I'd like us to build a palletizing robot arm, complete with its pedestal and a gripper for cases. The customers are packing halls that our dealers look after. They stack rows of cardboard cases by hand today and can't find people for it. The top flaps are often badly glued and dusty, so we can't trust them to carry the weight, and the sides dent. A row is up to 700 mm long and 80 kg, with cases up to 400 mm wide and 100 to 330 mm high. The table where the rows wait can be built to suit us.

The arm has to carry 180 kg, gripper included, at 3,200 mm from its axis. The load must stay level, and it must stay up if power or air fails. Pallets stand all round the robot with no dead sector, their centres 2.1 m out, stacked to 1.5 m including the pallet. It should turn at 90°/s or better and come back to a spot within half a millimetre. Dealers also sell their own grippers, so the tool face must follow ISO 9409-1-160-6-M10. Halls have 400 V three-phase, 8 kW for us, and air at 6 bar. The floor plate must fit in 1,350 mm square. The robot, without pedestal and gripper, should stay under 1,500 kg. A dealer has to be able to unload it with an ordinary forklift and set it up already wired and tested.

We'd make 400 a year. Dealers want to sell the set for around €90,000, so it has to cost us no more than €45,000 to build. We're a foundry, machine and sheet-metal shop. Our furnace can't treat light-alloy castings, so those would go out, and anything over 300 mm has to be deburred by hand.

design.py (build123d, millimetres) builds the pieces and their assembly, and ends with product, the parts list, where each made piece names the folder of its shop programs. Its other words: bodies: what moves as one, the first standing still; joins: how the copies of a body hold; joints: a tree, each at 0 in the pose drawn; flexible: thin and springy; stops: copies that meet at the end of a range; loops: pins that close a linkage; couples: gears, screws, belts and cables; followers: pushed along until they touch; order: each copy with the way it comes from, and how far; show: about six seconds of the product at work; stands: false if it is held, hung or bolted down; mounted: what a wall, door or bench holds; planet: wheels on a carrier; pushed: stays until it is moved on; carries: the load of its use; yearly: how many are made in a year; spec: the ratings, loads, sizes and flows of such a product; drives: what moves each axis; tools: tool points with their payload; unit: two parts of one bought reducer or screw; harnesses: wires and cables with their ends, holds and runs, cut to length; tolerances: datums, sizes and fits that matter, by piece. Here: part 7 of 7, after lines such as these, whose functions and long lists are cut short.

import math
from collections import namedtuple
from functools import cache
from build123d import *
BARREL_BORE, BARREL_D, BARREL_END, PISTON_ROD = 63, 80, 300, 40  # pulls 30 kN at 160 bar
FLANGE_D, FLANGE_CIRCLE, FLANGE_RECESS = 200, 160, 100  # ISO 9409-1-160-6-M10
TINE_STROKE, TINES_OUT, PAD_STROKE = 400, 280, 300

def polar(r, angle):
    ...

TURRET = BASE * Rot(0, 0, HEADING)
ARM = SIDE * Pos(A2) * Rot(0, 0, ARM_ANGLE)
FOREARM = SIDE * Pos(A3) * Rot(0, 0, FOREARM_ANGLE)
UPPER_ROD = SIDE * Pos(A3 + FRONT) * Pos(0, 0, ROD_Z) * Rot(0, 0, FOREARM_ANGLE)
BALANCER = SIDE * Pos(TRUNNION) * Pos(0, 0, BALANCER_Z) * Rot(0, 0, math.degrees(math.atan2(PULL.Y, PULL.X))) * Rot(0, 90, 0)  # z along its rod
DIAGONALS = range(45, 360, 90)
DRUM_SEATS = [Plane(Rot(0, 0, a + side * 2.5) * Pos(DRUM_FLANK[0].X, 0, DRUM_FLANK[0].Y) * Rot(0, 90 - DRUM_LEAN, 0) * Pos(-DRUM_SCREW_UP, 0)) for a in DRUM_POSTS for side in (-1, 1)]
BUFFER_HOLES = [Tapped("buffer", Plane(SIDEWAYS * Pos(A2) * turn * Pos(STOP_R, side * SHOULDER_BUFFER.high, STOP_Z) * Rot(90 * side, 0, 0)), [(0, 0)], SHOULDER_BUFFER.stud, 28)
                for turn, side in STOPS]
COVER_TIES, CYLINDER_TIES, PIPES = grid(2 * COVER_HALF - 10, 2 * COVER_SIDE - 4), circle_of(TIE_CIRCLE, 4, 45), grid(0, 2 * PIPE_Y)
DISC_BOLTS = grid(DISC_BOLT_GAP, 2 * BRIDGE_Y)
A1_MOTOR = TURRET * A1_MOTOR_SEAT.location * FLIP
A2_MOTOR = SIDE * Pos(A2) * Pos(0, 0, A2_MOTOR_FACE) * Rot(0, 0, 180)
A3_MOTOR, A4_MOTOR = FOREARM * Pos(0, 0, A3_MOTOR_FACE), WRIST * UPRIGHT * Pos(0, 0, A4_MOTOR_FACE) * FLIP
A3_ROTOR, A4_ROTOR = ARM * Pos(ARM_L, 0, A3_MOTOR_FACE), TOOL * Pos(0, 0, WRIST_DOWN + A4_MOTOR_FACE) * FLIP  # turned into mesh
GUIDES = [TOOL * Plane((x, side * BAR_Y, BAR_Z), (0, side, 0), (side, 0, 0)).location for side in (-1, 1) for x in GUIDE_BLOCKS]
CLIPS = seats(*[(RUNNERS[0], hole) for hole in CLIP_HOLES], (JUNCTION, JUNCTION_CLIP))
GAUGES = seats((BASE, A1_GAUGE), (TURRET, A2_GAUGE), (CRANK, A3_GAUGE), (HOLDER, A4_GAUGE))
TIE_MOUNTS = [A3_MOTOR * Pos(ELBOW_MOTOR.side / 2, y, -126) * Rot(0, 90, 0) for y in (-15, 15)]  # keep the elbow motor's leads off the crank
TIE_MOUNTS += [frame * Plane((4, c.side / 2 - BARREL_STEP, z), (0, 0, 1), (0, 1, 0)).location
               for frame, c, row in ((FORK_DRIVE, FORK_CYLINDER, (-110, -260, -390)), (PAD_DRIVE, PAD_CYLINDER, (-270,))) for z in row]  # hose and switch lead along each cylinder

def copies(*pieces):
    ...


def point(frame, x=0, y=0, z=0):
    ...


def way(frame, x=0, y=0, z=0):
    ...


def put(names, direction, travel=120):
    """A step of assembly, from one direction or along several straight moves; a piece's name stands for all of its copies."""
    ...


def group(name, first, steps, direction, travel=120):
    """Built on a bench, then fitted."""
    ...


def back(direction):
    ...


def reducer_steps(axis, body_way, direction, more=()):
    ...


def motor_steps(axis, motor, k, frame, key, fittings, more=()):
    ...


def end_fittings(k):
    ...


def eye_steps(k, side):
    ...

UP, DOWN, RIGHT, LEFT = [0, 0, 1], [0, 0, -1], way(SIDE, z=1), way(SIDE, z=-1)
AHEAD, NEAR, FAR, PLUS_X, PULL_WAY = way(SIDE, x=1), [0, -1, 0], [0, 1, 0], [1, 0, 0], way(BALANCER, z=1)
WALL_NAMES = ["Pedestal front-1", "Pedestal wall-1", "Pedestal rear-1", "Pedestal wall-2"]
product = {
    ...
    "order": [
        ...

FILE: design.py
        put("Drum cover-1", PLUS_X, 250), put("Drum cover-2", back(PLUS_X), 250), put("Drum end-1", NEAR, 250), put("Drum end-2", FAR, 250),
        *[put(f"{name}-{k + 1}", way(seat.location, z=1), 30) for k, seat in enumerate(DRUM_SEATS) for name in ("Drum washer", "Drum screw")],
        *group("tray", "Terminal tray", [put("Tray end-1", back(PLUS_X)), put("Tray end-2", PLUS_X), put("Roof strip", UP), put("Earth bar", NEAR), put("Earth bar screw", NEAR),
                                         put("Earth bar nut", FAR), put("Box fitting", NEAR), put("Box fitting screw", FAR), put("Box fitting nut", NEAR)], NEAR, 150),
        put(["Tray screw", "Base earth screw"], NEAR), put(["Oil plug-1", "Twin clamp-1", "Lead clamp"], UP), put(["Twin clamp screw-1", "Lead clamp screw"], UP),
        put("Bundle clamp-2", LEFT), put(copies("Bundle clamp screw")[2:], LEFT),
        *[put(f"Stop buffer-{k + 1}", way(TURRET * hole.plane.location, z=1), 40) for k, hole in enumerate(BUFFER_HOLES)],
        *motor_steps("A1", "Main motor", 1, A1_MOTOR, "Shaft key-1", ["Turret pinion", "Pinion washer", "Turret pinion screw"]), put(copies("Main motor screw")[:4], UP),

        *group("link arm", "Link arm", [*reducer_steps("A2", RIGHT, LEFT), put(["A2 case bolt", "Stop cam"], LEFT), put(["Stop cam bolt", "A2 face O-ring"], LEFT), *end_fittings(0)], RIGHT, 300),
        put("A2 carrier bolt", LEFT),
        *motor_steps("A2", "Shoulder motor", 1, A2_MOTOR, "Shaft key-2", ["Arm pinion-1", "Arm pinion screw-1"]), put(copies("Main motor screw")[4:], LEFT),
        *group("forearm", "Forearm", [
            *reducer_steps("A3", LEFT, RIGHT), put("A3 case bolt", RIGHT),
            put(["Crank bearing outer ring", "Crank bearing inner ring"], LEFT), put(["Outer ring screw", "Notch pin"], LEFT), *end_fittings(1),
            put(["Wrist bearing cup-1", "Wrist bearing cone-1"], RIGHT), put("Wrist seal-1", RIGHT), put("Cone spacer", LEFT), put("Wrist shim", LEFT),
            put(["Wrist bearing cup-2", "Wrist bearing cone-2"], LEFT), put("Wrist seal-2", LEFT),
            put("Wrist spacer", RIGHT)], LEFT, 200),
        put("Carrier ring", RIGHT), put("A3 carrier bolt", RIGHT),
        *group("crank", "Crank", eye_steps(2, RIGHT), LEFT, 150), put("Crank screw", LEFT),
        *motor_steps("A3", "Elbow motor", 1, A3_ROTOR, "Shaft key-3", ["Arm pinion-2", "Arm pinion screw-2"], [put(copies("Tie mount")[:2], way(A3_MOTOR, x=1))]), put("Elbow motor screw", LEFT),
        *group("wrist", "Wrist housing", [
            *reducer_steps("A4", UP, DOWN), put("A4 case bolt", DOWN), *group("tool flange", "Tool flange", [put("Tool dowel", DOWN)], DOWN), put("A4 carrier bolt", DOWN),
            *motor_steps("A4", "Wrist motor", 1, A4_ROTOR, "Wrist shaft key", ["Wrist pinion", "Wrist pinion screw"]), put("Wrist motor screw", UP)], AHEAD, 300),
        put("Wrist pin", LEFT, 300), put("Wrist cap", RIGHT), put("Wrist cap screw", RIGHT),
        put(["Bracket dowel", "Flat-sided dowel"], UP), *group("bracket", "Link bracket", eye_steps(1, RIGHT), UP, 400), put("Bracket bolt", UP),
        put(["Pivot spacer-1", "Pivot spacer-2"], RIGHT), put("Rear link", way(ARM, 0.25, 1), 400), put(["Fork pin-1", "Fork pin-2"], LEFT),
        *group("upper rod", "Rod tube", [put("Rod eye-1", way(UPPER_ROD, x=-1)), put("Rod eye-2", way(UPPER_ROD, x=1)), put("Rod cross pin", RIGHT),
                                         *eye_steps(3, RIGHT), *eye_steps(4, RIGHT), put("Rod pin", LEFT), put(["Pivot spacer-3", "Pivot spacer-4"], RIGHT)], LEFT, 150),
        put(["Pivot cap", "Pivot nut"], RIGHT), put(copies("Pivot screw")[:4], LEFT),
        *group("counterbalance", "Trunnion block", [
            put("Trunnion bush-1", RIGHT), put("Trunnion bush-2", LEFT), put(["Barrel", "Cylinder tie rod"], PULL_WAY), put("Breather", back(PULL_WAY)),
            *[step for k in (1, 2) for step in group(f"pipe {k}", f"Oil pipe-{k}", [put(f"Pipe O-ring-{2 * k - 1}", back(PULL_WAY)), put(f"Pipe O-ring-{2 * k}", PULL_WAY)], PULL_WAY, 120)],
            *group("piston", "Piston rod", [put(["Piston seal", "Piston guide ring"], back(PULL_WAY))], PULL_WAY, 400),
            *group("gland", "Gland", [put(["Gland O-ring", "Rod seal"], back(PULL_WAY)), put("Rod bush", PULL_WAY), put("Rod wiper", PULL_WAY), put("Gland plug", way(BALANCER, y=1)),
                                      put("Bursting plug", way(BALANCER, y=-1))], PULL_WAY, 150),
            put(["Tie rod nut", "Eye stud"], PULL_WAY), put(["Pressure gauge", "Filling coupling"], PULL_WAY),
            put("Accumulator", back(PULL_WAY)), put("Front cover", PULL_WAY, 400), put("Rear cover", back(PULL_WAY), 220),
            put("Front lid", PULL_WAY), put("Rear lid", back(PULL_WAY)), put("Cover tie rod", PULL_WAY, 620),
            put(copies("Cover nut")[:4], PULL_WAY), put(copies("Cover nut")[4:], back(PULL_WAY)),
            *group("eye", "Balancer eye", [*eye_steps(5, LEFT), put("Pivot spacer-5", LEFT)], PULL_WAY, 100)], back(PULL_WAY), 700),
        put("Trunnion pin-1", RIGHT), put("Trunnion pin-2", LEFT, 90), put(copies("Trunnion screw")[:4], RIGHT), put(copies("Trunnion screw")[4:], LEFT, 40),
        put("Fork pin-3", RIGHT), put("Pivot screw-5", RIGHT, 150),  # only now is the counterbalance charged, through its coupling
        *[step for k, side in ((1, RIGHT), (2, LEFT)) for step in (*group(f"fork pocket {k}", f"Pocket plate-{k}", [put(f"Fork pocket-{k}", side)], side, 100),
                                                                   put(copies("Pocket washer")[2 * k - 2:2 * k], side), put(copies("Pocket bolt")[2 * k - 2:2 * k], side))],
        *group("resolver box", "Resolver plate", [put("Box gland", AHEAD), put(["Gland nut", "Board standoff"], back(AHEAD)), put("Resolver board", back(AHEAD)),
                                                  put("Board screw", back(AHEAD))], back(AHEAD), 100),
        put("Resolver plate screw", back(AHEAD)),
        put(["Twin clamp-2", "Twin clamp-3", "Arm earth screw", "Forearm clamp", "Conduit fitting", "Oil plug-2"], RIGHT),
        put([*copies("Twin clamp screw")[1:], "Forearm clamp screw", *copies("Fitting screw")[:2]], RIGHT),
        put(["Lead fitting", "Oil plug-3"], way(FOREARM, y=1)), put(copies("Fitting screw")[2:], way(FOREARM, y=1)),
        put(["Large clamp", "Small clamp-1", "Oil plug-4"], AHEAD), put("Oil plug-6", DOWN), put("Lead post", RIGHT), put("Wrist lead clamp", RIGHT), put("Wrist lead clamp screw", RIGHT),
        *group("junction", "Junction bracket", [put(["Bulkhead coupler", "Bulkhead union"], RIGHT), put(["Coupler nut", "Union nut"], LEFT), put("P-clip-6", AHEAD), put("P-clip screw-6", AHEAD)], AHEAD, 100),
        put(["Large clamp screw", *copies("Small clamp screw")[:2]], AHEAD),
        put("Gauge holder", LEFT), put("Gauge holder screw", LEFT), *[put(f"Gauge cartridge-{k + 1}", way(GAUGES[k], z=1), 40) for k in (1, 2, 3)],
        put("Panel gasket", NEAR),
        *group("connector box", "Connector box", [put(["Motor socket", "Data socket", "Round socket", "Air coupling"], NEAR), put(["Socket screw", "Panel nut", "Earth stud"], FAR),
                                                  put("Earth nut-1", NEAR)], NEAR, 200),
        put(copies("Box screw")[:6], NEAR), put("Box screw-7", PLUS_X, 30), put("Roof screw", UP, 30), put("Socket cap", NEAR),
        put("Hood gasket", back(AHEAD)), put("Resolver hood", back(AHEAD)), put("Hood screw", back(AHEAD)), put("Channel strip", RIGHT), put("Strip screw", RIGHT),
        *group("pedestal", "Pedestal foot", [*[put(wall, UP) for wall in WALL_NAMES], put("Pedestal top", UP), put(["Base pin", "Flat-sided pin"], UP), put("Hatch", FAR), put("Hatch screw", FAR),
                                             put(["Pedestal clamp", "Pedestal earth screw"], NEAR), put("Pedestal clamp screw", NEAR)], DOWN, 200),
        *[{"put": copies("Base bolt")[2 * k:2 * k + 2], "path": [[0, 0, 75], list(polar(250, a))]} for k, a in enumerate(DIAGONALS)],
        *group("adapter", "Tool adapter", [put("Neck dowel", DOWN)], DOWN), put("Tool screw", DOWN),
        *group("disc", "Gripper disc", [put("Small clamp-2", UP), put(copies("Small clamp screw")[2:], UP)], DOWN, 120), put(copies("Disc washer")[:6], DOWN), put("Neck screw", DOWN),
        *group("gripper", "Clip runner", [
            put("End beam-1", NEAR), put("Runner", FAR), put("End beam-2", FAR), put(["Bridge", "Valve deck"], UP),
            put(copies("Backing plate")[:2], back(PLUS_X), 140), put(copies("Backing plate")[2:], PLUS_X, 140),
            *[put(f"{name}-{k + 1}", way(at, z=1), 40) for k, at in enumerate(CLIPS[:5]) for name in ("P-clip", "P-clip screw")],
            put(["Post block-1", "Post block-4"], PLUS_X), put(["Post block-2", "Post block-3"], back(PLUS_X)), put("Long post", DOWN),
            put(copies("Post block screw")[:4], NEAR), put(copies("Post block screw")[4:], FAR),
            put("Long post bolt", UP, 220), put(["Front side plate", "Rear side plate"], DOWN), put("Post nut", DOWN), put("Valve terminal", UP), put("Valve screw", UP), put("Valve nut", DOWN),
            *group("stripper", "Stripper", [
                put(["Pad cylinder body", "Pad cylinder rod", "Pad bush"], UP, 150), put("Pad bush screw", UP), put(["Pad cylinder screw", "Pad bush nut", "Pad rod nut-1"], DOWN),
                put(["Fork cylinder body", "Fork cylinder rod"], PLUS_X, 400), put("Thrust plate", back(PLUS_X), 400), put(["Fork cylinder screw", "Fork rod nut-1"], back(PLUS_X)),
                *group("shock absorber", ["Shock absorber body", "Shock absorber plunger"], [put("Shock absorber nut-1", back(PLUS_X))], PLUS_X, 120), put("Shock absorber nut-2", back(PLUS_X)),
                put(copies("Flow control")[:2], FAR, 30),
                *group("hold-down", "Press bar", [put("Pad guide", UP), put("Pad guide screw", DOWN)], DOWN, 500), put("Pad rod nut-2", DOWN), put("Hold-down pad", DOWN)], DOWN, 550),
            put(copies("Flow control")[2:], PLUS_X, 30), *[put(f"Tie mount-{k}", way(at, z=1), 30) for k, at in enumerate(TIE_MOUNTS[2:], 3)],
            *[step for k, at in enumerate(GUIDES, 1) for step in (*group(f"guide {k}", f"Guide block-{k}", [put(f"Guide bush-{k}", way(at, z=1)), put(f"Grease nipple-{k}", UP)], way(at, x=1), 60),
                                                                  put(copies("Guide block screw")[4 * k - 4:4 * k], way(at, x=1)), put(copies("Guide block nut")[4 * k - 4:4 * k], way(at, x=-1), 22))],
            *group("fork", "Yoke", [
                put(["Rod lug", "Bar shoe"], UP), put(["Fork upright", "Shoe washer"], DOWN), put(["Tine rail", "Shoe screw"], DOWN), put("Rail strip", NEAR, 750), put("Tine", DOWN),
                put("Tine screw", UP, 70), put(["Guide bar", "Stop rod"], PLUS_X), put(["Bar screw", *copies("Stop rod screw")[:2]], back(PLUS_X))], back(PLUS_X), 450),
            put(["Bar washer", "Striker"], PLUS_X), put(["Bar end screw", *copies("Stop rod screw")[2:]], PLUS_X), put("Fork rod nut-2", back(PLUS_X))], [[0, 0, -60], [-40, 0, 0], [0, 0, -250]]),
        put(copies("Disc washer")[6:], UP, 40), *[put(bolt, [[0, 0, 60], [x, 3 * y, 0]]) for bolt, (x, y) in zip(copies("Disc bolt"), DISC_BOLTS)], put("Disc nut", DOWN),
        put(["Motor plug", "Data plug", "Bus plug", "Earth nut-2"], NEAR),
    ],
    "show": [
        {"move": {"A2": -22, "A3": 6, "fork": TINE_STROKE - TINES_OUT}, "seconds": 1},
        {"move": {"fork": -TINES_OUT}, "seconds": 0.8},
        {"move": {"pad": 170}, "seconds": 0.4},
        {"move": {"A2": 10, "A3": 2}, "seconds": 1},
        {"move": {"A1": 110, "A4": -200}, "seconds": 1.6},
        {"move": {"A2": -50, "A3": -40}, "seconds": 1.2},
        {"move": {"pad": 0}, "seconds": 0.4},
        {"move": {"fork": TINE_STROKE - TINES_OUT}, "seconds": 0.8},
        {"move": {"A1": 0, "A2": 0, "A3": 0, "A4": 0, "fork": 0}, "seconds": 1.6},
    ],
    "stands": False,
    "mounted": ["Pedestal foot-1"],  # on eight M20 floor anchors outside the walls, which belong to the building
    "carries": [{"on": ["Tool flange-1"], "newtons": 1770}, {"on": copies("Tine"), "newtons": 930}],
    "spec": {"grams": 1200000 + 400000 + 85000, "volts": 400, "watts": 8000,  # the robot, and estimates for pedestal and gripper
             "loads": [{"in": "Barrel-1", "bar": 190}], "mates": [["Tool flange-1", f"PCD {FLANGE_CIRCLE}"]],
             "flows": [{"of": "hydraulic oil", "bar": 160, "in": point(BALANCER, 0, math.copysign(26, y), BARREL_END - 20), "out": point(BALANCER, x, y, -15), "bore": 3} for x, y in PIPES]},
}
